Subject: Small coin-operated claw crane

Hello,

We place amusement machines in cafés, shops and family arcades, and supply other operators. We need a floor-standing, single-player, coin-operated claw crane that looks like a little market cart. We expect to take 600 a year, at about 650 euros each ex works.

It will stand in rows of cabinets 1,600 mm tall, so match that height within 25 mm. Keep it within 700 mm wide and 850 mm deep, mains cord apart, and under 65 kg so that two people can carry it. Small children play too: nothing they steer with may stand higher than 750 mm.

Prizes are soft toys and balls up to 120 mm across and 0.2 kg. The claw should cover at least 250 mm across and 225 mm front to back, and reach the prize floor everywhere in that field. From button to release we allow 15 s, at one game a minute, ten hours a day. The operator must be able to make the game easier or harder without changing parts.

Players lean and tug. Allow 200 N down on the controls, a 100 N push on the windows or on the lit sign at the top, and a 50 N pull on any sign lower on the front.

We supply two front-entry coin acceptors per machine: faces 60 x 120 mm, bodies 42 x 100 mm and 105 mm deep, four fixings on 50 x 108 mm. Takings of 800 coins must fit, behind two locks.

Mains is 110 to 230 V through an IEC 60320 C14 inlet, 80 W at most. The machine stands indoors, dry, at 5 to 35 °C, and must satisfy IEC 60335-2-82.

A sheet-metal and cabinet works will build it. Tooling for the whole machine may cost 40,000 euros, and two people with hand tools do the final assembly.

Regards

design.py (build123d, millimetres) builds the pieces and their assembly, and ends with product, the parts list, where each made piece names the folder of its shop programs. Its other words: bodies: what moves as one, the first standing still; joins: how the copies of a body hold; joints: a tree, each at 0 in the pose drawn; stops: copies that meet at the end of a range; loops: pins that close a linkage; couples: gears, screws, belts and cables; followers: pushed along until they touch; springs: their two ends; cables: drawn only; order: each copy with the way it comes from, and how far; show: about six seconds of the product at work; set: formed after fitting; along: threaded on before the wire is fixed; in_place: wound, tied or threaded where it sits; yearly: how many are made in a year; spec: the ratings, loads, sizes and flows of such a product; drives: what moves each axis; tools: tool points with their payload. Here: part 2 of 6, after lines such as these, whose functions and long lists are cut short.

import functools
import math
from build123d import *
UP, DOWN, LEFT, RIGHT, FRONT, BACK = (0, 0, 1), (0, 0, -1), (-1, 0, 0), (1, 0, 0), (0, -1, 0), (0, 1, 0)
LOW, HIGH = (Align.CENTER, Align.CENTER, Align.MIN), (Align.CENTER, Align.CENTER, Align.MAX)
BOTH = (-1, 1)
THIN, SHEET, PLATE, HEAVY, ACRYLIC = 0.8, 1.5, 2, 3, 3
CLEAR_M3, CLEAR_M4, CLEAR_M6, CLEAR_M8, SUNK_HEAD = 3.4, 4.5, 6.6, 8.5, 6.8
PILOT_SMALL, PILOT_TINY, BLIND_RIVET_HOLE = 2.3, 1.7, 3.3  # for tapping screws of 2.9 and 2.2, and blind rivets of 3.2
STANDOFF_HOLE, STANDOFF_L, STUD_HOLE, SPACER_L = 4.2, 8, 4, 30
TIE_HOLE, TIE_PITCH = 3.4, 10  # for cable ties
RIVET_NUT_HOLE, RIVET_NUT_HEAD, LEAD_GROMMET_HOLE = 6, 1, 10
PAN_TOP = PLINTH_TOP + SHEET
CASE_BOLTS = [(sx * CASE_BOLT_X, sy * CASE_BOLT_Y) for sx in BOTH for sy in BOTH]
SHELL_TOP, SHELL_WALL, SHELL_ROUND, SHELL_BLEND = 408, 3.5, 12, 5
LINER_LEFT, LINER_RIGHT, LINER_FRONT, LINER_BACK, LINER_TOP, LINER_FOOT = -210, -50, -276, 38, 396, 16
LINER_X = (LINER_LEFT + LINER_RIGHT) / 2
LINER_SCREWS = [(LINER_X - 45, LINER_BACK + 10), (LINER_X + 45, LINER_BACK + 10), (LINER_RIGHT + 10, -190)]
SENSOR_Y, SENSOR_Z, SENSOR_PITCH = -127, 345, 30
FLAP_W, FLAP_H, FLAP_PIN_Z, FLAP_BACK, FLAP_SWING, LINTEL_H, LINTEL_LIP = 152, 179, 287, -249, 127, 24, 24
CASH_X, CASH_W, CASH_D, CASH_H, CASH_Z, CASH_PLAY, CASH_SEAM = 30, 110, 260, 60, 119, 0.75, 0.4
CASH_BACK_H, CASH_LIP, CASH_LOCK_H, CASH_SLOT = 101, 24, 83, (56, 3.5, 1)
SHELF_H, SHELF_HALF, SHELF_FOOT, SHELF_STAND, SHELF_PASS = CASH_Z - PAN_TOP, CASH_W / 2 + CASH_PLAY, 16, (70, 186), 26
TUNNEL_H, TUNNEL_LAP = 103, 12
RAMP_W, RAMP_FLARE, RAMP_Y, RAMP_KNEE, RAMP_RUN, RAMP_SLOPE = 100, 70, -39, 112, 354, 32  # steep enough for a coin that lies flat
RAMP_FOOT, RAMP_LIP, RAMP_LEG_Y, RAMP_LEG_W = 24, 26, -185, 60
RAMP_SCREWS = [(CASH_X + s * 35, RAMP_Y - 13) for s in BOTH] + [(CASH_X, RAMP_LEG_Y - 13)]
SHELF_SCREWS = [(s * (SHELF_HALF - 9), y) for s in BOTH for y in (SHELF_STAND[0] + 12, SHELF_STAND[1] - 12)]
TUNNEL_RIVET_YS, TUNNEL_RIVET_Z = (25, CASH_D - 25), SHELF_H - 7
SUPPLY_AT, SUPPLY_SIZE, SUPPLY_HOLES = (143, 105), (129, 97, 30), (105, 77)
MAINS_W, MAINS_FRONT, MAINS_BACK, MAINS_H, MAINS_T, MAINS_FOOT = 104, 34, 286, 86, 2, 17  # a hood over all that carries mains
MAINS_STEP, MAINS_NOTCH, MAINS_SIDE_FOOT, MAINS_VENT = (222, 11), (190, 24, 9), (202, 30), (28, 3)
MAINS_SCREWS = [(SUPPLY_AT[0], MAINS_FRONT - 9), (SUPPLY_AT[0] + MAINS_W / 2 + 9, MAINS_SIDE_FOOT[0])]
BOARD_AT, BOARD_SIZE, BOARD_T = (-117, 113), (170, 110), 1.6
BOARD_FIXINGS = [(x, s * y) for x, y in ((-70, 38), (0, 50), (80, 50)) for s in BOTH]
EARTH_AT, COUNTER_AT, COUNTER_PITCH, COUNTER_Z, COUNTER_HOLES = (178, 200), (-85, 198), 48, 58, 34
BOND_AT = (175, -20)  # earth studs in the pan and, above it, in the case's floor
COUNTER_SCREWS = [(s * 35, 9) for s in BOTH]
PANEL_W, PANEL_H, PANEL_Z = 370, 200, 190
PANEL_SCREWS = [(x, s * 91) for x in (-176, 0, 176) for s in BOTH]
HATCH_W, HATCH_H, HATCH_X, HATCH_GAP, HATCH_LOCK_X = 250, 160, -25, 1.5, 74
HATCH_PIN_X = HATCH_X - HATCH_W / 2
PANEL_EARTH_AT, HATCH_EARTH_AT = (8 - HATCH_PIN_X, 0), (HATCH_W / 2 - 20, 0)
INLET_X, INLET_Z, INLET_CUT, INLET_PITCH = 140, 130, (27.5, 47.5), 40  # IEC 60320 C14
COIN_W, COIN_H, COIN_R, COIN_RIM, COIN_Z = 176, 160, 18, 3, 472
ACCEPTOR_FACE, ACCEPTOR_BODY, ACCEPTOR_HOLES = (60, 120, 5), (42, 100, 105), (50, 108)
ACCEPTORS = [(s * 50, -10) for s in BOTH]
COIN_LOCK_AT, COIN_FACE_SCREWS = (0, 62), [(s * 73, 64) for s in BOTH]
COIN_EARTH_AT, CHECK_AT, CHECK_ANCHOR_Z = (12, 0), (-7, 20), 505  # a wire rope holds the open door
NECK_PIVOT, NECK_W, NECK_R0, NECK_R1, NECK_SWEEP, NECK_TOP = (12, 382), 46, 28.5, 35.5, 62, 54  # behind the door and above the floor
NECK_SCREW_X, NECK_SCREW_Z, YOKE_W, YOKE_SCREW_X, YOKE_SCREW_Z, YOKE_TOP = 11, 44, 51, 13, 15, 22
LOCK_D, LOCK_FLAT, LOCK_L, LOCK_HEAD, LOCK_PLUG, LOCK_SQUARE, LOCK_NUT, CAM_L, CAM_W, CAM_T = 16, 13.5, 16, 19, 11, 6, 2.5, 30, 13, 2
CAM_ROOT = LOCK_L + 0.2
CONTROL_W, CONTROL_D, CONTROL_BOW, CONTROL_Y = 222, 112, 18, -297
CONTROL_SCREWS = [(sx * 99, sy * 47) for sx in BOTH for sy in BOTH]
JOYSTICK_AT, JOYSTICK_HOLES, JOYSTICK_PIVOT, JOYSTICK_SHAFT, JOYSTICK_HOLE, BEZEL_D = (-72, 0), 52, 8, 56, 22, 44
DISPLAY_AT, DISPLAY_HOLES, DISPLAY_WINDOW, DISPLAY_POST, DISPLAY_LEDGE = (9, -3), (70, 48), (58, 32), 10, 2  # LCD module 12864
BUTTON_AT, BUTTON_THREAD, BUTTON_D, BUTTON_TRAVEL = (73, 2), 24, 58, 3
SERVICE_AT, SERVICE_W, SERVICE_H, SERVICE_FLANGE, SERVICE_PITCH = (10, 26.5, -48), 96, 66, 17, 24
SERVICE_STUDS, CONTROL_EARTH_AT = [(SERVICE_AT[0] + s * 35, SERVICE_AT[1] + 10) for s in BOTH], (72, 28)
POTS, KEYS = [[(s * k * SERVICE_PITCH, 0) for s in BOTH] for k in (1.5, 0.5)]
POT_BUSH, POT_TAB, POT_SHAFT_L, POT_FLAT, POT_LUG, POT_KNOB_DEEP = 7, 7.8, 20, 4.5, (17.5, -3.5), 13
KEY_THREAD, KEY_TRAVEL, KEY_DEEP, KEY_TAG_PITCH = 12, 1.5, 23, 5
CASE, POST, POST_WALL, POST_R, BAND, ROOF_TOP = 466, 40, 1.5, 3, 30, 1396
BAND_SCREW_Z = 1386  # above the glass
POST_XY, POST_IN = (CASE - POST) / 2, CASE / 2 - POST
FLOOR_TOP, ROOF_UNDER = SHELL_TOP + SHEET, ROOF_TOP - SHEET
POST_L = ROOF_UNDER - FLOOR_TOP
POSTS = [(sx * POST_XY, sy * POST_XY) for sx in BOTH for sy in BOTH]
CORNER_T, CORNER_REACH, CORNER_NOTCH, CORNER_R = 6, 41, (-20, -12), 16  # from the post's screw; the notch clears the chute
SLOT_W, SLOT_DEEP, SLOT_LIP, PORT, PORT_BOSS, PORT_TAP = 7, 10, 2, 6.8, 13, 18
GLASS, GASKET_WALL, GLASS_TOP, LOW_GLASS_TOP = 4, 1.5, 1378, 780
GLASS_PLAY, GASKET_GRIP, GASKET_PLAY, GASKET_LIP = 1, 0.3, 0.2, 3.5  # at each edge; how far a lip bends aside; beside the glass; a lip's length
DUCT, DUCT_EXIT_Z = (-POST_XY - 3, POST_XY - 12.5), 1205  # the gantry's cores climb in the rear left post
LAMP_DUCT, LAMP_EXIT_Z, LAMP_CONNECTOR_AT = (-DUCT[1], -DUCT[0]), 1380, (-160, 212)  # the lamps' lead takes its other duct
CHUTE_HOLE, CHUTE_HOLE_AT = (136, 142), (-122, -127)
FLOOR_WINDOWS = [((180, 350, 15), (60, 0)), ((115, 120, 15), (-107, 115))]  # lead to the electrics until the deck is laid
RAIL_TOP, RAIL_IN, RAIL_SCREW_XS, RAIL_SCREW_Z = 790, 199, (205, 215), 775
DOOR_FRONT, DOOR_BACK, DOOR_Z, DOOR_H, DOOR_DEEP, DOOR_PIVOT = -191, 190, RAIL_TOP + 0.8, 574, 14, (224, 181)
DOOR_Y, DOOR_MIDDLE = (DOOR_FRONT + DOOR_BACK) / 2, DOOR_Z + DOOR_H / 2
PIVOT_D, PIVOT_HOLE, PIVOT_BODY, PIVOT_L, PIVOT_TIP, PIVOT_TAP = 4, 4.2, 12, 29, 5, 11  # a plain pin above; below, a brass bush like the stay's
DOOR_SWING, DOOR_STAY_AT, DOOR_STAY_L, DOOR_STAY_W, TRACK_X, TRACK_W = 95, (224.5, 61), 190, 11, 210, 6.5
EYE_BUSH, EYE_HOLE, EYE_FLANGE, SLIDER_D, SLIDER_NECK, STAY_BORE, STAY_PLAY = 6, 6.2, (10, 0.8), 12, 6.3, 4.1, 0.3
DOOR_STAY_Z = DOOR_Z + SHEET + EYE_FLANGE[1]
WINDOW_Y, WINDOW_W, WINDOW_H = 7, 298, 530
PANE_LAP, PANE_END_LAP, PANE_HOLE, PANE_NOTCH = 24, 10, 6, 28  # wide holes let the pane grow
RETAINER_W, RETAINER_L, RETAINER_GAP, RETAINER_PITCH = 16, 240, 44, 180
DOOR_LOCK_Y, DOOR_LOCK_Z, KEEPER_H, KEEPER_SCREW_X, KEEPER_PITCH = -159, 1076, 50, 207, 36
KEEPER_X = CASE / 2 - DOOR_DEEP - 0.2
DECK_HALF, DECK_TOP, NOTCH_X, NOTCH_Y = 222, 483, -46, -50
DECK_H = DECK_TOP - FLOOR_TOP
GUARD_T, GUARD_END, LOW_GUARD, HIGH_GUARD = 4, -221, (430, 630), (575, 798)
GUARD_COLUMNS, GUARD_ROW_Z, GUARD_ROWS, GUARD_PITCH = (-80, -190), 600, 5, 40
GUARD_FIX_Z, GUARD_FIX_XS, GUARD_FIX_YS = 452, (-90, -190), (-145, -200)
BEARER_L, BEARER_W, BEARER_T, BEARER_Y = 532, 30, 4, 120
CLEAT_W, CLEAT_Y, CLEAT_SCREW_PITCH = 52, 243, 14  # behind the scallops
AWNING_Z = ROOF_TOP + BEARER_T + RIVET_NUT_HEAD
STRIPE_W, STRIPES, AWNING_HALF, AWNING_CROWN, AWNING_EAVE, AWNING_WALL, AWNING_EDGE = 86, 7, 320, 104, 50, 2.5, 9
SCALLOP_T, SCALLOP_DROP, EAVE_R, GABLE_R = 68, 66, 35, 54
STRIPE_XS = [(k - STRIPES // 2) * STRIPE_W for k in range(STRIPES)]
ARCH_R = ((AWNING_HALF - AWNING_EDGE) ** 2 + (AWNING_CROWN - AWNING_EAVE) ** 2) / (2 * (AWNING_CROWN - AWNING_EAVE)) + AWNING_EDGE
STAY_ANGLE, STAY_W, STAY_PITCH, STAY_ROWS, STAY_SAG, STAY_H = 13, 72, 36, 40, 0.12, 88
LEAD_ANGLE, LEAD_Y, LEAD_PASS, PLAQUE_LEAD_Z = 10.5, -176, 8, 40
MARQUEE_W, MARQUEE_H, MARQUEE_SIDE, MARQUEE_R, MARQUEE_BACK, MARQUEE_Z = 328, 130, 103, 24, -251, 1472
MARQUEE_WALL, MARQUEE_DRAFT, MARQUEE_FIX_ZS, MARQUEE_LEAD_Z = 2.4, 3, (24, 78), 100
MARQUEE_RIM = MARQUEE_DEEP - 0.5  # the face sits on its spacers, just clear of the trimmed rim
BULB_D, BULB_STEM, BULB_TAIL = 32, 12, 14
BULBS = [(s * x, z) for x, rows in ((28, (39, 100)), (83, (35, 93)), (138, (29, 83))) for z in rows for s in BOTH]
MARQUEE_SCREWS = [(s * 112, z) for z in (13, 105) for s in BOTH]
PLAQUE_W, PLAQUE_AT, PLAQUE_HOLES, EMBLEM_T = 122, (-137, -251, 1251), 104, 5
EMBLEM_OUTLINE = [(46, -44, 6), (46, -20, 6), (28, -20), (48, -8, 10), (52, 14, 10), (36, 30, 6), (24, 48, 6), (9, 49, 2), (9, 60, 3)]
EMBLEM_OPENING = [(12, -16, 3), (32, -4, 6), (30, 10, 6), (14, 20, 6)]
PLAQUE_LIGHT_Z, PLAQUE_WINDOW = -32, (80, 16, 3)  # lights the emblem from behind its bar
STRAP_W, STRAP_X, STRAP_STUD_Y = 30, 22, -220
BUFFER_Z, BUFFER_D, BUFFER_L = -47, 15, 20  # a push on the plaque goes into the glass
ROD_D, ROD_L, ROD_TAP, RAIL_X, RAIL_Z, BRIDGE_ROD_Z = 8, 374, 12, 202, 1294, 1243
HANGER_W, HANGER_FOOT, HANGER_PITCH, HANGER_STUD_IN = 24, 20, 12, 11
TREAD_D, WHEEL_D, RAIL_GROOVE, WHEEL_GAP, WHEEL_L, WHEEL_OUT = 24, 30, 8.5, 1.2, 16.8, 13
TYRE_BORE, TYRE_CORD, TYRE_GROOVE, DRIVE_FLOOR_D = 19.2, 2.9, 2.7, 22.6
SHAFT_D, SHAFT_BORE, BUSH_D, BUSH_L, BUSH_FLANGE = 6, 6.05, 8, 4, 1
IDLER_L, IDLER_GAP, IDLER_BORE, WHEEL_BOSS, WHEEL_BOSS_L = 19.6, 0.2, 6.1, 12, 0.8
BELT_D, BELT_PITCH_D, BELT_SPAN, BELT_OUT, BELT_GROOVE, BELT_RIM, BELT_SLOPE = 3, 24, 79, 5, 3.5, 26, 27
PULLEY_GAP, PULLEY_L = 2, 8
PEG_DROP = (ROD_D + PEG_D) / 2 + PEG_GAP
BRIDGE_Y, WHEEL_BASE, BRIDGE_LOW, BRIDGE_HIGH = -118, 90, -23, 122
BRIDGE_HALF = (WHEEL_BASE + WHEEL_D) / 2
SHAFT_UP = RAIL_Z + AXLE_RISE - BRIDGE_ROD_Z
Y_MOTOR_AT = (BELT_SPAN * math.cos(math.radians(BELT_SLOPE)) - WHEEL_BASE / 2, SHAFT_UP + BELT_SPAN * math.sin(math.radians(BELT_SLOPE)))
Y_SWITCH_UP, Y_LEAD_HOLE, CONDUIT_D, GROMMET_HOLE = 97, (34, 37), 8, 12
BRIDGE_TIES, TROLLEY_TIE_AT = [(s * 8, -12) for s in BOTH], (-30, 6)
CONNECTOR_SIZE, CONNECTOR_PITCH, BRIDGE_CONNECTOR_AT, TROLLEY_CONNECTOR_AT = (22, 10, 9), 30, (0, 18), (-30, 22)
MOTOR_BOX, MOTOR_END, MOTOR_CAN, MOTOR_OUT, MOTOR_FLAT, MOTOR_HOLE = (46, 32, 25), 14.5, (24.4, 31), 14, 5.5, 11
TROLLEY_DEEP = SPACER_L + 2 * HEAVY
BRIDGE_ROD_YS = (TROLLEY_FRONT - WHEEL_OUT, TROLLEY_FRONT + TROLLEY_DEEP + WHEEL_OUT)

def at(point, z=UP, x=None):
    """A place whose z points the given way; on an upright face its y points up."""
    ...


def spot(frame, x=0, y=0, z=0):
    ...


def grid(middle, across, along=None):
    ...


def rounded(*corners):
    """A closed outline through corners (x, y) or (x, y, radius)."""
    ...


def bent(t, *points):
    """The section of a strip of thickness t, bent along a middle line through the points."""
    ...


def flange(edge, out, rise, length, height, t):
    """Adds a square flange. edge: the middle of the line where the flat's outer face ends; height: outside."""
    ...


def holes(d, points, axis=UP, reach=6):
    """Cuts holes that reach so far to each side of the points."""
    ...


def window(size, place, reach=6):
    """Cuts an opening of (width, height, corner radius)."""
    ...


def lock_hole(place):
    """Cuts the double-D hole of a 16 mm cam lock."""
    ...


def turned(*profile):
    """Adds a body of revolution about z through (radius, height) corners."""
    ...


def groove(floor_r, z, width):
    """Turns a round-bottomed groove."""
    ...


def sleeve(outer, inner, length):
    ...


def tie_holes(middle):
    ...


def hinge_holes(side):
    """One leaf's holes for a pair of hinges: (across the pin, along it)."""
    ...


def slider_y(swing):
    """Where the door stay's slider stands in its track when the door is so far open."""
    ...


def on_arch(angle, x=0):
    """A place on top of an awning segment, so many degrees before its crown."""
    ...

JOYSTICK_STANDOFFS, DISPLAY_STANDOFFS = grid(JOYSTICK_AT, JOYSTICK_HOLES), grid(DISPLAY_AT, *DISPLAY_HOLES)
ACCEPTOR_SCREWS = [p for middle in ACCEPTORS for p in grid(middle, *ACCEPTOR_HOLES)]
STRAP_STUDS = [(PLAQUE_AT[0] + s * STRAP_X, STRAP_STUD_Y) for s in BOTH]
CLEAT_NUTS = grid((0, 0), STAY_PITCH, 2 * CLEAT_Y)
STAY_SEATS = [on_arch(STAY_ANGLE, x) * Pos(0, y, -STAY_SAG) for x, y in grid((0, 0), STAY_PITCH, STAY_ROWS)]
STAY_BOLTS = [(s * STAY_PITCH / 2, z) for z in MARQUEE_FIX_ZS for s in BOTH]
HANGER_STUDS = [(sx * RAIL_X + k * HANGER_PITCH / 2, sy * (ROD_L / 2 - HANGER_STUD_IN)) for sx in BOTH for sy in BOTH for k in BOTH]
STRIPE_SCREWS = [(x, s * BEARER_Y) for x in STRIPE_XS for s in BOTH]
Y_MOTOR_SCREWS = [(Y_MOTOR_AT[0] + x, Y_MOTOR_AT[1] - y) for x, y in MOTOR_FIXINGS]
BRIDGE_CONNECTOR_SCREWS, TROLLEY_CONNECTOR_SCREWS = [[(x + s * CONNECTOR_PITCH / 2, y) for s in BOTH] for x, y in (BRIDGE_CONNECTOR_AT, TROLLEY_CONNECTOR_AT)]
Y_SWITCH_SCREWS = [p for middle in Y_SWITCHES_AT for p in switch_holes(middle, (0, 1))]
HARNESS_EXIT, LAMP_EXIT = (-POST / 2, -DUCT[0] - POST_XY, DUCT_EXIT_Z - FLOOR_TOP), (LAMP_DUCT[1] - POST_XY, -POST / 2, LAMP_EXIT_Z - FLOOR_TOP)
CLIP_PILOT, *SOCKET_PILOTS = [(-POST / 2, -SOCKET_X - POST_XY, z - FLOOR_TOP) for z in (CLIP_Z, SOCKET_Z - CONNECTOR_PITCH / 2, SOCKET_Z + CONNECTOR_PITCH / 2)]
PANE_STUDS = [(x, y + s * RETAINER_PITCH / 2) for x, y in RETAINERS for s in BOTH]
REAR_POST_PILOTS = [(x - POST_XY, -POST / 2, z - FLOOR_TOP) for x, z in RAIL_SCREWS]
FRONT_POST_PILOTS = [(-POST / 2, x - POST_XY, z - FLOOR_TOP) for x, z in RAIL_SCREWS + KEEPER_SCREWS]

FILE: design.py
# ---- Inside the base


def liner_wall(foot, *points):
    top = LINER_TOP - PAN_TOP
    extrude(Pos(0, 0, foot) * bent(THIN, *points), top - foot, dir=UP)
    jamb, back = FLAP_BACK - 2, LINER_BACK + LINER_FOOT
    side = rounded((jamb, 19), (-224, 19), (-224, 0), (back, 0), (back, top), (-225, top), (LINER_FRONT, top - 50), (LINER_FRONT, top - 90), (jamb, top - 110))
    extrude(Plane.YZ * side, 300, both=True, mode=Mode.INTERSECT)  # clears the shell's floor, recess and step


def make_liner_side():
    left, lap = LINER_LEFT + THIN / 2, LINER_BACK + THIN / 2
    with BuildPart() as side:
        liner_wall(3 * THIN, (left, LINER_FRONT), (left, lap), (left + LINER_FOOT, lap))
    return side.part


def make_prize_liner():
    right, back, foot = LINER_RIGHT - THIN / 2, LINER_BACK - THIN / 2, 2 * THIN
    with BuildPart() as liner:
        liner_wall(foot, (LINER_LEFT + 2 * THIN, back), (right, back), (right, LINER_FRONT))
        flange((LINER_X, LINER_BACK - THIN, foot), DOWN, BACK, 140, LINER_FOOT, THIN)
        flange((LINER_RIGHT - THIN, -140, foot), DOWN, RIGHT, 150, LINER_FOOT, THIN)
        holes(CLEAR_M3, LINER_SCREWS)
        holes(10, [(right, SENSOR_Y, SENSOR_Z - PAN_TOP)], RIGHT)
        holes(CLEAR_M3, [(right, SENSOR_Y + s * SENSOR_PITCH / 2, SENSOR_Z - PAN_TOP) for s in BOTH], RIGHT)
    return liner.part


def make_lintel():
    with BuildPart() as lintel:
        section = bent(SHEET, (-SHEET / 2, 1), (-SHEET / 2, LINTEL_H), (LINTEL_LIP, LINTEL_H))  # its lip stops the flap
        extrude(Plane.YZ * section, (LINER_RIGHT - LINER_LEFT) / 2 - THIN, both=True)
        holes(CLEAR_M3, [(x, 0, z) for z, x in hinge_holes(1)], BACK)
    return lintel.part


def make_prize_flap():
    with BuildPart() as flap:
        with BuildSketch():
            with Locations((0, -1 - FLAP_H / 2)):
                RectangleRounded(FLAP_W, FLAP_H, 3)
        extrude(amount=ACRYLIC)
        holes(CLEAR_M3, [(x, y) for y, x in hinge_holes(-1)])
    return flap.part


RAMP_RISE = Vector(0, -math.cos(math.radians(RAMP_SLOPE)), math.sin(math.radians(RAMP_SLOPE)))


def make_coin_ramp():
    """A funnel from under both acceptors to the tunnel's mouth; its upright leg is the cash box's stop."""
    up, knee = RAMP_RISE.cross(Vector(RIGHT)), Vector(0, 0, RAMP_KNEE)
    tip, under = knee + RAMP_RISE * RAMP_RUN, up * (-THIN / 2)
    left = [p + under - (RAMP_W / 2, 0, 0) for p in (knee + RAMP_RISE * 3, tip)]
    right = [left[0] + (RAMP_W, 0, 0), left[1] + (RAMP_W + RAMP_FLARE, 0, 0)]
    with BuildPart() as ramp:
        section = bent(THIN, (-RAMP_FOOT, THIN / 2), (0, THIN / 2), (0, RAMP_KNEE), (tip.Y, tip.Z))
        extrude(Plane.YZ * section, RAMP_W / 2, both=True)
        extrude(Face(Wire.make_polygon([*left, *right[::-1]])), THIN, dir=up)
        for s, (low, high) in zip(BOTH, (left, right)):
            flange((low + high) / 2, up.cross(high - low).normalized() * s, up, (high - low).length - 4, RAMP_LIP, THIN)
        holes(PILOT_SMALL, [(x - CASH_X, y - RAMP_Y) for x, y in RAMP_SCREWS[:2]])
    return ramp.part


def make_ramp_leg():
    slope = math.radians(RAMP_SLOPE)
    top = Vector(0, 0, RAMP_KNEE + (RAMP_Y - RAMP_LEG_Y) * math.tan(slope) - THIN / math.cos(slope))
    tip = top + RAMP_RISE * RAMP_FOOT
    with BuildPart() as leg:
        extrude(Plane.YZ * bent(THIN, (-RAMP_FOOT, THIN / 2), (0, THIN / 2), (0, top.Z), (tip.Y, tip.Z)), RAMP_LEG_W / 2, both=True)
        holes(PILOT_SMALL, [(0, RAMP_SCREWS[2][1] - RAMP_LEG_Y)])
    return leg.part


def open_box(width, depth, height, t, seam=1):
    """Adds a floor with four flanges and open corners."""
    Box(width - 4 * t, depth - 4 * t, t, align=LOW)
    for s in BOTH:
        flange((s * (width / 2 - 2 * t), 0, 0), (s, 0, 0), UP, depth - 4 * t - seam, height, t)
        flange((0, s * (depth / 2 - 2 * t), 0), (0, s, 0), UP, width - 4 * t - seam, height, t)


def make_cash_box():
    """Its corners are too narrow for a coin. Its back rises to shut the tunnel, and ends in a pull."""
    back, wide = CASH_D / 2 - THIN, CASH_W - 4 * THIN - CASH_SEAM
    with BuildPart() as box:
        open_box(CASH_W, CASH_D, CASH_H, THIN, CASH_SEAM)
        with Locations((0, back + THIN / 2, CASH_H)):
            Box(wide, THIN, CASH_BACK_H - CASH_H - 2 * THIN, align=LOW)
        flange((0, back, CASH_BACK_H - 2 * THIN), UP, BACK, wide, CASH_LIP, THIN)
        window((70, 14, 6), at((0, back + CASH_LIP / 2 + 1, CASH_BACK_H)))  # finger grip
        lock_hole(at((0, back, CASH_LOCK_H), BACK, UP))
    return box.part


def tunnel_rivet_holes():
    holes(BLIND_RIVET_HOLE, [(0, y, TUNNEL_RIVET_Z) for y in TUNNEL_RIVET_YS], RIGHT, CASH_W)


def make_cash_shelf():
    """Carries the cash box at the height of the hatch's sill; leads pass under its ends."""
    x, toe, top = SHELF_HALF - THIN / 2, SHELF_HALF - SHELF_FOOT, SHELF_H - THIN / 2
    with BuildPart() as shelf:
        extrude(Plane.XZ * bent(THIN, (-toe, THIN / 2), (-x, THIN / 2), (-x, top), (x, top), (x, THIN / 2), (toe, THIN / 2)), CASH_D, dir=BACK)
        for y in (SHELF_STAND[0] - CASH_D / 2, SHELF_STAND[1] + CASH_D / 2):
            window((CASH_D, 2 * SHELF_PASS, 6), at((0, y, 0), RIGHT), CASH_W)
        holes(PILOT_SMALL, SHELF_SCREWS)
        tunnel_rivet_holes()
    return shelf.part


def make_cash_cover():
    """Its walls guide the cash box, its roof catches flying coins, and the lock's cam rises through its slot."""
    x, foot, top = SHELF_HALF + THIN / 2, SHELF_H - TUNNEL_LAP, SHELF_H + TUNNEL_H - THIN / 2
    with BuildPart() as cover:
        extrude(Plane.XZ * bent(THIN, (-x, foot), (-x, top), (x, top), (x, foot)), CASH_D, dir=BACK)
        window(CASH_SLOT, at((0, CASH_D - CAM_ROOT - CAM_T / 2, top)))
        tunnel_rivet_holes()
    return cover.part


def make_mains_cover():
    """Shuts in the inlet's back, the supply and the wires between them; the shell closes its rear end."""
    t, half, front = MAINS_T, MAINS_W / 2 - 2 * MAINS_T, MAINS_FRONT + 2 * MAINS_T
    (step_y, step_h), (notch_y, notch_w, notch_h), (foot_y, foot_l) = MAINS_STEP, MAINS_NOTCH, MAINS_SIDE_FOOT
    with BuildPart() as cover:
        extrude(Pos(0, 0, MAINS_H) * rounded((-half, front), (half, front), (half, MAINS_BACK), (-half, MAINS_BACK)), t, dir=DOWN)
        for s, height in zip(BOTH, (MAINS_H, MAINS_H - 2 * t)):
            flange((s * half, (front + 1 + MAINS_BACK) / 2, MAINS_H), (s, 0, 0), DOWN, MAINS_BACK - front - 1, height, t)
        flange((0, front, MAINS_H), FRONT, DOWN, 2 * half - 2, MAINS_H - 2 * t, t)
        flange((0, MAINS_FRONT + t, 2 * t), DOWN, FRONT, 2 * half - 2, MAINS_FOOT, t)
        flange((half + t, foot_y, 2 * t), DOWN, RIGHT, foot_l, MAINS_FOOT, t)
        window((2 * (MAINS_BACK - step_y), 2 * step_h, 3), at((0, MAINS_BACK, 0), RIGHT), MAINS_W)  # clears the shell's floor
        window((notch_w, 2 * notch_h, 3), at((-half, notch_y, 0), RIGHT))  # for the 24 V leads and the earth
        for wall in (at((0, MAINS_FRONT, 0), FRONT), at((half, SUPPLY_AT[1], 0), RIGHT)):
            for x, z in [(s * (MAINS_VENT[0] / 2 + 4), z) for s in BOTH for z in (14, 22, 56, 64, 72)]:
                window((*MAINS_VENT, 1), wall * Pos(x, z))
        holes(CLEAR_M3, [(x - SUPPLY_AT[0], y) for x, y in MAINS_SCREWS])
    return cover.part


def make_counter_bracket():
    with BuildPart() as bracket:
        section = bent(SHEET, (16, SHEET / 2), (SHEET / 2, SHEET / 2), (SHEET / 2, COUNTER_Z + 15))
        extrude(Plane.YZ * section, COUNTER_PITCH, both=True)
        holes(PILOT_SMALL, COUNTER_SCREWS)
        for s in BOTH:
            window((22, 10, 1), at((s * COUNTER_PITCH / 2, 0, COUNTER_Z), BACK))
            holes(CLEAR_M3, [(s * COUNTER_PITCH / 2 + k * COUNTER_HOLES / 2, 0, COUNTER_Z) for k in BOTH], BACK)
    return bracket.part


def make_main_board():
    with BuildPart() as board:
        with BuildSketch():
            Rectangle(*BOARD_SIZE)
            with Locations(*BOARD_FIXINGS):
                Circle(1.6, mode=Mode.SUBTRACT)
        extrude(amount=BOARD_T)
    return board.part


def make_rear_panel():
    with BuildPart() as panel:
        with BuildSketch():
            RectangleRounded(PANEL_W, PANEL_H, 8)
        extrude(amount=SHEET)
        window((HATCH_W, HATCH_H, 4), at((-HATCH_X, 0, 0)))
        window((*INLET_CUT, 1.5), at((-INLET_X, INLET_Z - PANEL_Z, 0)))
        holes(CLEAR_M4, PANEL_SCREWS)
        holes(STUD_HOLE, [PANEL_EARTH_AT])
        holes(BLIND_RIVET_HOLE, [(x - HATCH_PIN_X, y) for x, y in hinge_holes(1)])
        holes(CLEAR_M3, [(s * INLET_PITCH / 2 - INLET_X, INLET_Z - PANEL_Z) for s in BOTH])
    return panel.part


def make_rear_hatch():
    with BuildPart() as hatch:
        with BuildSketch():
            RectangleRounded(HATCH_W - 2 * HATCH_GAP, HATCH_H - 2 * HATCH_GAP, 3)
            with Locations((15, 35)):
                with GridLocations(64, 10, 2, 5):
                    SlotOverall(54, 4, mode=Mode.SUBTRACT)  # warm air leaves here
        extrude(amount=SHEET)
        holes(BLIND_RIVET_HOLE, [(x + HATCH_W / 2, y) for x, y in hinge_holes(-1)])
        holes(STUD_HOLE, [HATCH_EARTH_AT])
        lock_hole(at((HATCH_X - HATCH_LOCK_X, 0, 0)))
    return hatch.part


# ---- Console


def coin_panel(t, screw_hole, inset=0):
    """Adds what the coin door and its face share."""
    with BuildSketch() as outline:
        RectangleRounded(COIN_W - 2 * inset, COIN_H - 2 * inset, COIN_R - inset)
    extrude(outline.sketch, t)
    for middle in ACCEPTORS:
        window((ACCEPTOR_BODY[0] + 1, ACCEPTOR_BODY[1] + 1, 1), at((*middle, 0)))
    holes(CLEAR_M3, ACCEPTOR_SCREWS)
    holes(screw_hole, COIN_FACE_SCREWS)
    lock_hole(at((*COIN_LOCK_AT, 0), UP, BACK))


def make_coin_door():
    with BuildPart() as door:
        coin_panel(HEAVY, 3)  # M3
        holes(STUD_HOLE, [COIN_EARTH_AT, CHECK_AT, *[(s * NECK_SCREW_X, NECK_PIVOT[1] + NECK_SCREW_Z - COIN_Z) for s in BOTH]])
    return door.part


def make_coin_face():
    with BuildPart() as face:
        coin_panel(ACRYLIC, CLEAR_M3, COIN_RIM)
    return face.part


def make_door_neck():
    """The hidden swan-neck hinge leaf of the coin door, about its pin."""
    web, sweep = -NECK_PIVOT[0], math.radians(NECK_SWEEP)
    with BuildSketch() as cheek:
        Circle(NECK_R1)
        Circle(NECK_R0, mode=Mode.SUBTRACT)
        Polygon((0, 0), (60 * math.sin(sweep), 60 * math.cos(sweep)), (0, 80), (0, 1), align=None, mode=Mode.INTERSECT)
        with Locations(Rot(0, 0, 90 - NECK_SWEEP)):
            Rectangle(NECK_R1 - 0.3, 8, align=(Align.MIN, Align.CENTER))
        Circle(5)
        Polygon((web, NECK_R0), (0, NECK_R0), (14, NECK_R0 + 4), (2, NECK_TOP), (web, NECK_TOP), align=None)
    with BuildPart() as neck:
        half = (NECK_W - PLATE) / 2
        channel = bent(PLATE, (-half, 40), (-half, web + PLATE / 2), (half, web + PLATE / 2), (half, 40))
        extrude(channel, 60, both=True)
        extrude(Plane.YZ * cheek.sketch, NECK_W, both=True, mode=Mode.INTERSECT)
        holes(4.2, [(0, 0, 0)], RIGHT, NECK_W)
        holes(CLEAR_M4, [(s * NECK_SCREW_X, web, NECK_SCREW_Z) for s in BOTH], BACK)
    return neck.part


def make_door_yoke():
    web, half = SHELL_WALL - NECK_PIVOT[0], (YOKE_W - PLATE) / 2
    with BuildPart() as yoke:
        channel = bent(PLATE, (-half, 8), (-half, web + PLATE / 2), (half, web + PLATE / 2), (half, 8))
        extrude(Pos(0, 0, -6) * channel, YOKE_TOP + 6, dir=UP)
        with Locations((0, web, -2)):
            Box(2 * YOKE_W, 4 * PLATE, 10, align=HIGH, mode=Mode.SUBTRACT)  # clears the console's chin
        holes(4.2, [(0, 0, 0)], RIGHT, YOKE_W)
        holes(3, [(s * YOKE_SCREW_X, web, YOKE_SCREW_Z) for s in BOTH], BACK)  # M3
    return yoke.part


def control_panel(t, ledge=0):
    """Adds what the control plate and its face share: a bowed front edge and the openings."""
    w, d = CONTROL_W / 2, CONTROL_D / 2
    with BuildSketch() as outline:
        with BuildLine():
            Polyline((w, -d), (w, d), (-w, d), (-w, -d))
            ThreePointArc((-w, -d), (0, -d - CONTROL_BOW), (w, -d))
        make_face()
        fillet(outline.vertices(), 8)
    extrude(outline.sketch, t)
    window((DISPLAY_WINDOW[0], DISPLAY_WINDOW[1] - 2 * ledge, 1.5), at((*DISPLAY_AT, 0)))
    holes(JOYSTICK_HOLE, [JOYSTICK_AT])
    holes(BUTTON_THREAD + 0.5, [BUTTON_AT])
    holes(CLEAR_M4, CONTROL_SCREWS)


def make_control_plate():
    with BuildPart() as plate:
        control_panel(PLATE, DISPLAY_LEDGE)
        holes(STANDOFF_HOLE, JOYSTICK_STANDOFFS + DISPLAY_STANDOFFS)
        holes(STUD_HOLE, [*SERVICE_STUDS, CONTROL_EARTH_AT])
    return plate.part


def make_control_face():
    with BuildPart() as face:
        control_panel(ACRYLIC)
    return face.part


def make_service_bracket():
    """Stands in the control plate's frame."""
    x, y, row = SERVICE_AT
    face = at((x, y, row), FRONT)
    with BuildPart() as bracket:
        section = bent(SHEET, (y + SERVICE_FLANGE, -SHEET / 2), (y + SHEET / 2, -SHEET / 2), (y + SHEET / 2, -SERVICE_H))
        extrude(Plane.YZ.offset(x) * section, SERVICE_W / 2, both=True)
        holes(CLEAR_M4, SERVICE_STUDS)
        holes(POT_BUSH + 0.3, [spot(face, *p) for p in POTS], BACK)
        holes(3, [spot(face, p[0] + POT_TAB) for p in POTS], BACK)
        holes(KEY_THREAD + 0.2, [spot(face, *p) for p in KEYS], BACK)
    return bracket.part


def make_display_window():
    with BuildPart() as pane:
        with BuildSketch():
            RectangleRounded(DISPLAY_WINDOW[0] - 0.5, DISPLAY_WINDOW[1] - 0.5, 1.5)
        extrude(amount=ACRYLIC)
    return pane.part


def make_joystick_bezel():
    return sleeve(BEZEL_D, JOYSTICK_HOLE, ACRYLIC)


# ---- Glazed case


def post_section():
    """An extruded post with its outer corner at +x +y: two glazing slots, a screw port, two cable ducts."""
    h, w = POST / 2, POST_WALL
    near, far, floor = h - SLOT_LIP - SLOT_W, h - SLOT_LIP, SLOT_DEEP - h
    with BuildSketch() as ducts:
        Polygon((w - h, w - h), (near - w, w - h), (near - w, floor + w), (h - w, floor + w), (h - w, h - w), (floor + w, h - w), (floor + w, near - w), (w - h, near - w), align=None)
        Rectangle(2 * POST, 2, rotation=45, mode=Mode.SUBTRACT)
        Circle(PORT_BOSS / 2, mode=Mode.SUBTRACT)
        fillet(ducts.vertices(), 0.8)
    with BuildSketch() as section:
        add(rounded((-h, -h, POST_R), (near, -h, 0.5), (near, floor), (far, floor), (far, -h, 0.5), (h, -h, 1), (h, h, POST_R), (-h, h, 1), (-h, far, 0.5), (floor, far), (floor, near), (-h, near, 0.5)))
        add(ducts.sketch, mode=Mode.SUBTRACT)
        Circle(PORT / 2, mode=Mode.SUBTRACT)
    return section.sketch


def post_body():
    extrude(post_section(), POST_L, dir=UP)
    holes(8, [(0, 0, 0), (0, 0, POST_L)], reach=PORT_TAP)  # M8


def make_front_left_post():
    with BuildPart() as post:
        post_body()
    return post.part


def make_rear_left_post():
    with BuildPart() as post:
        post_body()
        holes(LEAD_GROMMET_HOLE, [HARNESS_EXIT], RIGHT, 3)
        holes(LEAD_GROMMET_HOLE, [LAMP_EXIT], BACK, 3)
        holes(PILOT_TINY, SOCKET_PILOTS, RIGHT, 3)
        holes(PILOT_SMALL, [CLIP_PILOT], RIGHT, 3)
    return post.part


def make_rear_right_post():
    with BuildPart() as post:
        post_body()
        holes(PILOT_SMALL, REAR_POST_PILOTS, BACK, 3)
    return post.part


def make_front_right_post():
    with BuildPart() as post:
        post_body()
        holes(PILOT_SMALL, FRONT_POST_PILOTS, RIGHT, 3)
    return post.part


def case_tray(rise):
    """Adds a tray whose flanges run between the posts."""
    flat = CASE / 2 - 2 * SHEET
    with BuildSketch() as outline:
        RectangleRounded(CASE, CASE, POST_R)
        with PolarLocations(flat, 4):
            Rectangle(10, 2 * POST_IN, align=(Align.MIN, Align.CENTER), mode=Mode.SUBTRACT)
            with GridLocations(0, 2 * POST_IN - SHEET, 1, 2):
                SlotOverall(4.5, SHEET, mode=Mode.SUBTRACT)  # bend reliefs
    extrude(outline.sketch, SHEET, dir=rise)
    for out in (LEFT, RIGHT, FRONT, BACK):
        flange(Vector(out) * flat, out, rise, 2 * (POST_IN - SHEET), BAND, SHEET)
    holes(CLEAR_M8, POSTS)


def make_floor_tray():
    with BuildPart() as tray:
        case_tray(UP)
        window((*CHUTE_HOLE, 6), at((*CHUTE_HOLE_AT, 0)))
        for size, middle in FLOOR_WINDOWS:
            window(size, at((*middle, 0)))
        holes(LEAD_GROMMET_HOLE, [DUCT, LAMP_DUCT])
        holes(CLEAR_M6, CASE_BOLTS)
        holes(STUD_HOLE, [BOND_AT])
    return tray.part


def make_corner_plate():
    """Its outer corner is at +x +y; turned over, the one blank serves every corner."""
    edge, end = POST / 2 - 2 * SHEET, -CORNER_REACH
    with BuildPart() as plate:
        outline = rounded((CORNER_NOTCH[0], end, 3), (edge, end, 3), (edge, edge, CORNER_R), (end, edge, 3), (end, CORNER_NOTCH[1], 3), (*CORNER_NOTCH, 6))
        extrude(outline, CORNER_T / 2, both=True)
        holes(CLEAR_M8, [(0, 0)])
        holes(LEAD_GROMMET_HOLE, [(-x - POST_XY, y - POST_XY) for x, y in (DUCT, LAMP_DUCT)])
    return plate.part


ROOF_LEAD_HOLES = [(-182, 165), (-182, -165), (0, LEAD_Y)]  # for the lighting leads


def make_roof_tray():
    with BuildPart() as tray:
        case_tray(DOWN)
        holes(STUD_HOLE, HANGER_STUDS)
        holes(11, [p for p in STRIPE_SCREWS if abs(p[0]) < POST_IN])  # room for the awning's screw heads
        holes(CLEAR_M4, [DOOR_PIVOT, *STRAP_STUDS])
        holes(LEAD_GROMMET_HOLE, ROOF_LEAD_HOLES)
        holes(PILOT_TINY, [(LAMP_CONNECTOR_AT[0] + s * CONNECTOR_PITCH / 2, LAMP_CONNECTOR_AT[1]) for s in BOTH])
        holes(PILOT_SMALL, [(x, y, BAND_SCREW_Z - ROOF_TOP) for x, y in grid((0, 0), CLEAT_SCREW_PITCH, CASE)], BACK, 2)
    return tray.part


# The channel's walls clear the glass; only two thin lips touch it, and they have room to bend, so that a pane slides in under its own weight.
GASKET_OUT, GASKET_IN, GASKET_KNEE = (SLOT_W - GASKET_PLAY) / 2, GLASS / 2 + GASKET_PLAY, SLOT_DEEP - GASKET_LIP
GASKET_HALF = [(GASKET_OUT - 1, 0), (GASKET_OUT, 1), (GASKET_OUT, GASKET_KNEE), (GASKET_IN + 0.5, SLOT_DEEP), (GASKET_IN, SLOT_DEEP), (GLASS / 2 - GASKET_GRIP, SLOT_DEEP - 0.8),
               (GASKET_IN, GASKET_KNEE), (GASKET_IN, GASKET_WALL)]
GASKET_SECTION = GASKET_HALF + [(-x, y) for x, y in GASKET_HALF[::-1]]
GASKET_LENGTHS = {"tall": GLASS_TOP - FLOOR_TOP, "short": LOW_GLASS_TOP - FLOOR_TOP, "sill": 2 * POST_IN - 1}


def gasket(length):
    with BuildPart() as channel:
        extrude(rounded(*GASKET_SECTION), length, dir=UP)
    return channel.part


def make_tall_gasket():
    return gasket(GASKET_LENGTHS["tall"])


def make_short_gasket():
    return gasket(GASKET_LENGTHS["short"])


def make_sill_gasket():
    return gasket(GASKET_LENGTHS["sill"])


def make_middle_rail():
    flat_x, flat_y = CASE / 2 - 2 * SHEET, POST_IN - 2 * SHEET
    tab = 23
    with BuildPart() as rail:
        with Locations(((RAIL_IN + flat_x) / 2, 0, 0)):
            Box(flat_x - RAIL_IN, 2 * flat_y, SHEET, align=HIGH)
        flange((flat_x, 0, 0), RIGHT, DOWN, 2 * flat_y, BAND, SHEET)
        for s in BOTH:
            flange((RAIL_IN + tab / 2, s * flat_y, 0), (0, s, 0), DOWN, tab, 22, SHEET)
            holes(CLEAR_M3, [(x, s * POST_IN, RAIL_SCREW_Z - RAIL_TOP) for x in RAIL_SCREW_XS], BACK, 2)
        holes(STUD_HOLE, [DOOR_PIVOT], reach=2)
        with BuildSketch():
            first, last = slider_y(0) - 2, slider_y(DOOR_SWING) - (TRACK_W - SLIDER_NECK) / 2
            SlotCenterPoint((TRACK_X, (first + last) / 2), (TRACK_X, last), TRACK_W)  # the stay's track
        extrude(amount=-SHEET, mode=Mode.SUBTRACT)
    return rail.part


def make_side_door():
    """Its outer face lies on z = 0; +x runs to the front of the case."""
    with BuildPart() as door:
        open_box(DOOR_BACK - DOOR_FRONT, DOOR_H, DOOR_DEEP, SHEET)
        window((WINDOW_W, WINDOW_H, 3), at((DOOR_Y - WINDOW_Y, 0, 0)))
        lock_hole(at((DOOR_Y - DOOR_LOCK_Y, DOOR_LOCK_Z - DOOR_MIDDLE, 0)))
        for s, d in zip(BOTH, (EYE_HOLE, PIVOT_HOLE)):
            holes(d, [(DOOR_Y - DOOR_PIVOT[1], s * DOOR_H / 2, CASE / 2 - DOOR_PIVOT[0])], BACK, 2)
        holes(STUD_HOLE, [(DOOR_Y - DOOR_STAY_AT[1], -DOOR_H / 2, CASE / 2 - DOOR_STAY_AT[0])], BACK, 2)
        holes(3, PANE_STUDS)
    return door.part


def make_door_pane():
    """Stands in the door's frame."""
    with BuildPart() as pane:
        with BuildSketch():
            with Locations((DOOR_Y - WINDOW_Y, 0)):
                RectangleRounded(WINDOW_W + 2 * PANE_LAP, WINDOW_H + 2 * PANE_END_LAP, 3)
            with Locations((DOOR_Y - DOOR_LOCK_Y + PANE_NOTCH / 2, DOOR_LOCK_Z - DOOR_MIDDLE)):
                SlotOverall(2 * PANE_NOTCH, PANE_NOTCH, mode=Mode.SUBTRACT)  # round the lock's nut
            with Locations((DOOR_Y - DOOR_STAY_AT[1], -WINDOW_H / 2 - PANE_END_LAP)):
                Circle(PANE_END_LAP / 2, mode=Mode.SUBTRACT)  # round the stay's stud
        extrude(amount=ACRYLIC)
        holes(PANE_HOLE, PANE_STUDS)
    return pane.part


def make_pane_retainer():
    with BuildPart() as retainer:
        with BuildSketch():
            RectangleRounded(RETAINER_W, RETAINER_L, 3)
        extrude(amount=SHEET)
        holes(CLEAR_M3, [(0, s * RETAINER_PITCH / 2) for s in BOTH])
    return retainer.part


def make_upper_pivot_pin():
    """Hangs under the roof."""
    body, pin, end = PIVOT_BODY / 2, PIVOT_D / 2, -PIVOT_L - PIVOT_TIP
    with BuildPart() as pivot:
        turned((0, end), (pin - 0.6, end), (pin, end + 0.6), (pin, -PIVOT_L), (body, -PIVOT_L), (body, 0), (0, 0))
        holes(4, [(0, 0)], reach=PIVOT_TAP)  # M4
    return pivot.part


def make_door_stay():
    """Its eye lies on the origin, and the slider's stud at +x."""
    with BuildPart() as stay:
        with BuildSketch():
            SlotCenterPoint((DOOR_STAY_L / 2, 0), (0, 0), DOOR_STAY_W)
        extrude(amount=PLATE)
        holes(EYE_HOLE, [(0, 0)])
        holes(STUD_HOLE, [(DOOR_STAY_L, 0)])
    return stay.part


# Top-hat bushes: the brim's diameter and height, the neck's diameter and length
STAY_BUSH, STAY_SLIDER = (*EYE_FLANGE, EYE_BUSH, PLATE + STAY_PLAY), (SLIDER_D, DOOR_STAY_Z - RAIL_TOP, SLIDER_NECK, SHEET + STAY_PLAY)


def top_hat(brim, height, neck, length):
    with BuildPart() as bush:
        turned((STAY_BORE / 2, 0), (brim / 2, 0), (brim / 2, height), (neck / 2, height), (neck / 2, height + length - 0.2), (neck / 2 - 0.2, height + length), (STAY_BORE / 2, height + length))
    return bush.part


def make_door_stay_bush():
    return top_hat(*STAY_BUSH)


def make_door_stay_slider():
    return top_hat(*STAY_SLIDER)


def make_door_keeper():
    with BuildPart() as keeper:
        extrude(bent(SHEET, (-19, SHEET / 2), (-SHEET / 2, SHEET / 2), (-SHEET / 2, 15)), KEEPER_H / 2, both=True)
        holes(CLEAR_M3, [(KEEPER_SCREW_X - KEEPER_X, 0, s * KEEPER_PITCH / 2) for s in BOTH], BACK)
    return keeper.part


def make_deck():
    """A tray turned over, with a corner left out for the chute; its top lies on z = 0."""
    h, p, nx, ny = DECK_HALF - 2 * THIN, POST_IN - 1, NOTCH_X + 2 * THIN, NOTCH_Y + 2 * THIN
    skirts = [((nx, p), -h, FRONT), ((-p, p), h, BACK), ((-h, nx - 4), ny, FRONT), ((-p, p), h, RIGHT), ((ny, p), -h, LEFT), ((-h, ny - DECK_H - 4), nx, LEFT)]
    with BuildPart() as deck:
        top = rounded((nx, -h), (p, -h), (p, -p), (h, -p), (h, p), (p, p), (p, h), (-p, h), (-p, p), (-h, p), (-h, ny), (nx, ny))
        extrude(top, THIN, dir=DOWN)
        for (a, b), line, out in skirts:
            flange(((a + b) / 2, line, 0) if out[1] else (line, (a + b) / 2, 0), out, DOWN, b - a - 1, DECK_H, THIN)
        holes(PILOT_SMALL, [(x, NOTCH_Y, GUARD_FIX_Z - DECK_TOP) for x in GUARD_FIX_XS], BACK, 2)
        holes(PILOT_SMALL, [(NOTCH_X, y, GUARD_FIX_Z - DECK_TOP) for y in GUARD_FIX_YS], RIGHT, 2)
    return deck.part


def guard_body(layer, height, rows):
    """Adds an acrylic angle, the first or second layer inside the deck's notch, with holes at the rows' heights."""
    x, y = NOTCH_X - (layer + 0.5) * GUARD_T, NOTCH_Y - (layer + 0.5) * GUARD_T
    extrude(bent(GUARD_T, (GUARD_END, y), (x, y), (x, GUARD_END)), height, dir=UP)
    holes(CLEAR_M4, [(c, y, z) for c in GUARD_COLUMNS for z in rows], BACK)
    holes(CLEAR_M4, [(x, c, z) for c in GUARD_COLUMNS for z in rows], RIGHT)

def make_lower_guard():
    foot, top = LOW_GUARD
    with BuildPart() as guard:
        guard_body(0, top - foot, [GUARD_ROW_Z - foot])
        holes(CLEAR_M3, [(x, NOTCH_Y, GUARD_FIX_Z - foot) for x in GUARD_FIX_XS], BACK)
        holes(CLEAR_M3, [(NOTCH_X, y, GUARD_FIX_Z - foot) for y in GUARD_FIX_YS], RIGHT)
    return guard.part


def make_upper_guard():
    foot, top = HIGH_GUARD
    with BuildPart() as guard:
        guard_body(1, top - foot, [GUARD_ROW_Z - foot + k * GUARD_PITCH for k in range(GUARD_ROWS)])
    return guard.part


# ---- Awning and signs


@functools.cache
def stripe_body(inset, gable):
    """One arch of the awning with a scallop at each end; a gable arch is rounded off toward +x."""
    e = AWNING_EDGE
    half, reach, drop = STRIPE_W / 2 - e, AWNING_HALF - e, e - SCALLOP_DROP
    inner, axis = AWNING_HALF - SCALLOP_T + e, Axis((0, 0, AWNING_CROWN - ARCH_R), RIGHT)
    top = AWNING_CROWN - e
    section = rounded((-half, top - 200), (half, top - 200), (half, top, GABLE_R - e) if gable else (half, top), (-half, top))
    side = rounded((-reach, 200), (-reach, drop), (-inner, drop), (-inner, e, e + 4), (inner, e, e + 4), (inner, drop), (reach, drop), (reach, 200))
    with BuildPart() as stripe:
        revolve((Plane.XZ * section).rotate(axis, -25), axis, 50)
        extrude(Plane.YZ * side, STRIPE_W, both=True, mode=Mode.INTERSECT)
        fillet([g for g in stripe.edges() if abs(g.center().Y) > reach - 0.01 and g.bounding_box().size.X > 5 and g.center().Z > drop + 5], EAVE_R - e)
        fillet(stripe.edges().filter_by(Axis.Y).group_by(Axis.Z)[0], half - 3)
        offset(amount=e - inset)
    return stripe.part


def stripe_shell(gable):
    add(stripe_body(0, gable))
    add(stripe_body(AWNING_WALL, gable), mode=Mode.SUBTRACT)
    holes(RIVET_NUT_HOLE, [(0, s * BEARER_Y) for s in BOTH])


def make_awning_stripe():
    with BuildPart() as stripe:
        stripe_shell(False)
    return stripe.part


def make_awning_gable():
    with BuildPart() as stripe:
        stripe_shell(True)
    return stripe.part


def make_awning_middle():
    with BuildPart() as stripe:
        stripe_shell(False)
        with Locations(*STAY_SEATS, *CLEAT_NUTS):
            Cylinder(RIVET_NUT_HOLE / 2, 12, mode=Mode.SUBTRACT)
        with Locations(on_arch(LEAD_ANGLE), (0, LEAD_Y, 0)):
            Cylinder(LEAD_PASS / 2, 12, mode=Mode.SUBTRACT)  # the marquee's lead passes through
    return stripe.part


def make_awning_bearer():
    with BuildPart() as bearer:
        Box(BEARER_L, BEARER_W, BEARER_T, align=LOW)
        holes(CLEAR_M4, [(x, 0) for x in STRIPE_XS])
    return bearer.part


def make_awning_cleat():
    """Ties the middle stripe to the roof's band; its corner lies on the origin."""
    out, screw_z = CLEAT_Y - CASE / 2, BAND_SCREW_Z - ROOF_TOP - BEARER_T
    with BuildPart() as cleat:
        section = bent(PLATE, (out + 6, -PLATE / 2), (PLATE / 2, -PLATE / 2), (PLATE / 2, screw_z - 12))
        extrude(Plane.YZ * section, CLEAT_W / 2, both=True)
        holes(CLEAR_M4, [(s * STAY_PITCH / 2, out) for s in BOTH])
        holes(CLEAR_M3, [(s * CLEAT_SCREW_PITCH / 2, 0, screw_z) for s in BOTH], BACK)
    return cleat.part


def marquee_outline(inset):
    w = MARQUEE_W / 2
    with BuildSketch() as outline:
        with BuildLine():
            Polyline((-w, MARQUEE_SIDE), (-w, 0), (w, 0), (w, MARQUEE_SIDE))
            ThreePointArc((w, MARQUEE_SIDE), (0, MARQUEE_H), (-w, MARQUEE_SIDE))
        make_face()
        fillet(outline.vertices(), MARQUEE_R)
        if inset:
            offset(amount=-inset)
    return outline.sketch


@functools.cache
def marquee_body(inset):
    with BuildPart() as body:
        extrude(Pos(0, 0, MARQUEE_RIM) * marquee_outline(inset), MARQUEE_RIM - inset, dir=DOWN, taper=MARQUEE_DRAFT)
        fillet(body.faces().sort_by(Axis.Z)[0].edges(), 5 - inset)
    return body.part


def make_marquee_box():
    with BuildPart() as box:
        add(marquee_body(0))
        add(marquee_body(MARQUEE_WALL), mode=Mode.SUBTRACT)
        holes(CLEAR_M3, MARQUEE_SCREWS, reach=3)
        holes(CLEAR_M4, STAY_BOLTS)
        holes(LEAD_PASS, [(0, MARQUEE_LEAD_Z)])
    return box.part


def make_marquee_face():
    with BuildPart() as face:
        extrude(marquee_outline(1), ACRYLIC, dir=UP)
        holes(BULB_STEM + 0.4, BULBS)
        holes(CLEAR_M3, MARQUEE_SCREWS)
    return face.part


def make_marquee_stay():
    """Stands in the awning's frame: its foot lies on the arch, its leg on the marquee's back."""
    seat, slope = (on_arch(STAY_ANGLE) * Pos(0, 0, RIVET_NUT_HEAD - STAY_SAG + HEAVY / 2)).position, math.tan(math.radians(STAY_ANGLE))
    y, toe = MARQUEE_BACK + HEAVY / 2, STAY_ROWS / 2 + 8
    heel = seat.Z - (seat.Y - y) * slope
    with BuildPart() as stay:
        extrude(Plane.YZ * bent(HEAVY, (y, heel + STAY_H), (y, heel), (seat.Y + toe, seat.Z + toe * slope)), STAY_W / 2, both=True)
        with Locations(*STAY_SEATS):
            Cylinder(CLEAR_M4 / 2, 12, mode=Mode.SUBTRACT)
        holes(CLEAR_M4, [(x, y, MARQUEE_Z + z - AWNING_Z) for x, z in STAY_BOLTS], BACK)
    return stay.part


PLAQUE_SCREWS = grid((0, 0), PLAQUE_HOLES)
PLAQUE_DEEP = THIN + SPACER_L


def make_plaque_box():
    with BuildPart() as box:
        open_box(PLAQUE_W, PLAQUE_W, PLAQUE_DEEP, THIN)
        holes(CLEAR_M3, PLAQUE_SCREWS)
        holes(LEAD_GROMMET_HOLE, [(0, PLAQUE_LEAD_Z)])
        holes(CLEAR_M4, [(0, BUFFER_Z)])
    return box.part


def make_plaque_face():
    with BuildPart() as face:
        with BuildSketch():
            RectangleRounded(PLAQUE_W, PLAQUE_W, 5)
        extrude(amount=ACRYLIC)
        window(PLAQUE_WINDOW, at((0, PLAQUE_LIGHT_Z, 0)))
        holes(CLEAR_M3, PLAQUE_SCREWS)
    return face.part


def make_plaque_emblem():
    """An edge-lit acrylic claw that stands on a bar."""
    with BuildPart() as emblem:
        for half, mode in ((EMBLEM_OUTLINE, Mode.ADD), (EMBLEM_OPENING, Mode.SUBTRACT)):
            extrude(rounded(*half, *[(-x, *rest) for x, *rest in half[::-1]]), EMBLEM_T, dir=UP, mode=mode)
    return emblem.part


def make_plaque_strap():
    """Rises behind the scallops and hooks over the roof."""
    stud, top = STRAP_STUD_Y - PLAQUE_AT[1], ROOF_TOP - PLAQUE_AT[2] + HEAVY / 2
    with BuildPart() as strap:
        extrude(Plane.YZ * bent(HEAVY, (HEAVY / 2, 20), (HEAVY / 2, top), (stud + 13, top)), STRAP_W / 2, both=True)
        holes(STUD_HOLE, [(0, stud, top)])
    return strap.part


# ---- Gantry


def make_gantry_rod():
    with BuildPart() as rod:
        Cylinder(ROD_D / 2, ROD_L)
        holes(4, [(0, 0, s * ROD_L / 2) for s in BOTH], reach=ROD_TAP)  # M4
    return rod.part


def make_rail_hanger():
    top = ROOF_UNDER - RAIL_Z - PLATE / 2
    with BuildPart() as hanger:
        extrude(Plane.YZ * bent(PLATE, (PLATE / 2, -12), (PLATE / 2, top), (-HANGER_FOOT, top)), HANGER_W / 2, both=True)
        holes(CLEAR_M4, [(0, 0, 0)], BACK)
        holes(CLEAR_M4, [(s * HANGER_PITCH / 2, -HANGER_STUD_IN, top) for s in BOTH])
    return hanger.part


def make_bridge_plate():
    """x runs to the back and y up, from midway between the wheels at the height of the rods."""
    with BuildPart() as plate:
        extrude(rounded((-BRIDGE_HALF + 18, BRIDGE_LOW, 4), (BRIDGE_HALF - 18, BRIDGE_LOW, 4), (BRIDGE_HALF, 0, 4), (BRIDGE_HALF, BRIDGE_HIGH, 4), (-BRIDGE_HALF, BRIDGE_HIGH, 4), (-BRIDGE_HALF, 0, 4)), PLATE, dir=UP)
        holes(CLEAR_M4, [(y - BRIDGE_Y, 0) for y in BRIDGE_ROD_YS])
        holes(BUSH_D, [(-WHEEL_BASE / 2, SHAFT_UP)])
        holes(5, [(WHEEL_BASE / 2, SHAFT_UP)])  # M5
        holes(2, Y_SWITCH_SCREWS + BRIDGE_CONNECTOR_SCREWS)  # M2
        holes(MOTOR_HOLE, [Y_MOTOR_AT])
        holes(GROMMET_HOLE, [Y_LEAD_HOLE])
        holes(CLEAR_M3, [(0, RAIL_Z - BRIDGE_ROD_Z - PEG_DROP), *Y_MOTOR_SCREWS])
        holes(TIE_HOLE, [p for middle in BRIDGE_TIES for p in tie_holes(middle)])
    return plate.part


CROSS_SHAFT_L = ROD_L + 2 * (PLATE + WHEEL_GAP + WHEEL_L)
AXLE_L = TROLLEY_DEEP + 2 * (WHEEL_GAP + WHEEL_L)


def shaft(length):
    with BuildPart() as bar:
        Cylinder(SHAFT_D / 2, length)
        chamfer(bar.edges().filter_by(GeomType.CIRCLE), 0.4)
    return bar.part


def make_cross_shaft():
    return shaft(CROSS_SHAFT_L)


def make_trolley_axle():
    return shaft(AXLE_L)


WHEEL_RIM_Z, WHEEL_BELT_Z, PULLEY_BELT_Z = 2 * (WHEEL_OUT - WHEEL_GAP) - WHEEL_L, BELT_OUT - WHEEL_GAP, BELT_OUT - PULLEY_GAP


def make_drive_wheel():
    """A groove for the rod, with the tyre's bed in it, and one for the belt; the set screw lies under the belt."""
    bore, boss, belt, rim = SHAFT_BORE / 2, WHEEL_BOSS / 2, BELT_RIM / 2, WHEEL_D / 2
    with BuildPart() as wheel:
        turned((bore, 0), (boss, 0), (boss, WHEEL_BOSS_L), (belt, WHEEL_BOSS_L), (belt, WHEEL_RIM_Z), (rim, WHEEL_RIM_Z), (rim, WHEEL_L), (bore, WHEEL_L))
        groove(DRIVE_FLOOR_D / 2, WHEEL_OUT - WHEEL_GAP, RAIL_GROOVE)
        add(Pos(0, 0, WHEEL_OUT - WHEEL_GAP - TYRE_GROOVE / 2) * sleeve(WHEEL_D, TYRE_BORE, TYRE_GROOVE), mode=Mode.SUBTRACT)
        groove((BELT_PITCH_D - BELT_D) / 2, WHEEL_BELT_Z, BELT_GROOVE)
        holes(3, [(belt, 0, WHEEL_BELT_Z)], RIGHT, belt)  # M3
    return wheel.part


def make_idler_wheel():
    bore, boss, rim, middle = IDLER_BORE / 2, WHEEL_BOSS / 2, WHEEL_D / 2, WHEEL_OUT - IDLER_GAP
    with BuildPart() as wheel:
        turned((bore, 0), (boss, 0), (boss, 2 * middle - IDLER_L), (rim, 2 * middle - IDLER_L), (rim, IDLER_L), (bore, IDLER_L))
        groove(TREAD_D / 2, middle, RAIL_GROOVE)
    return wheel.part
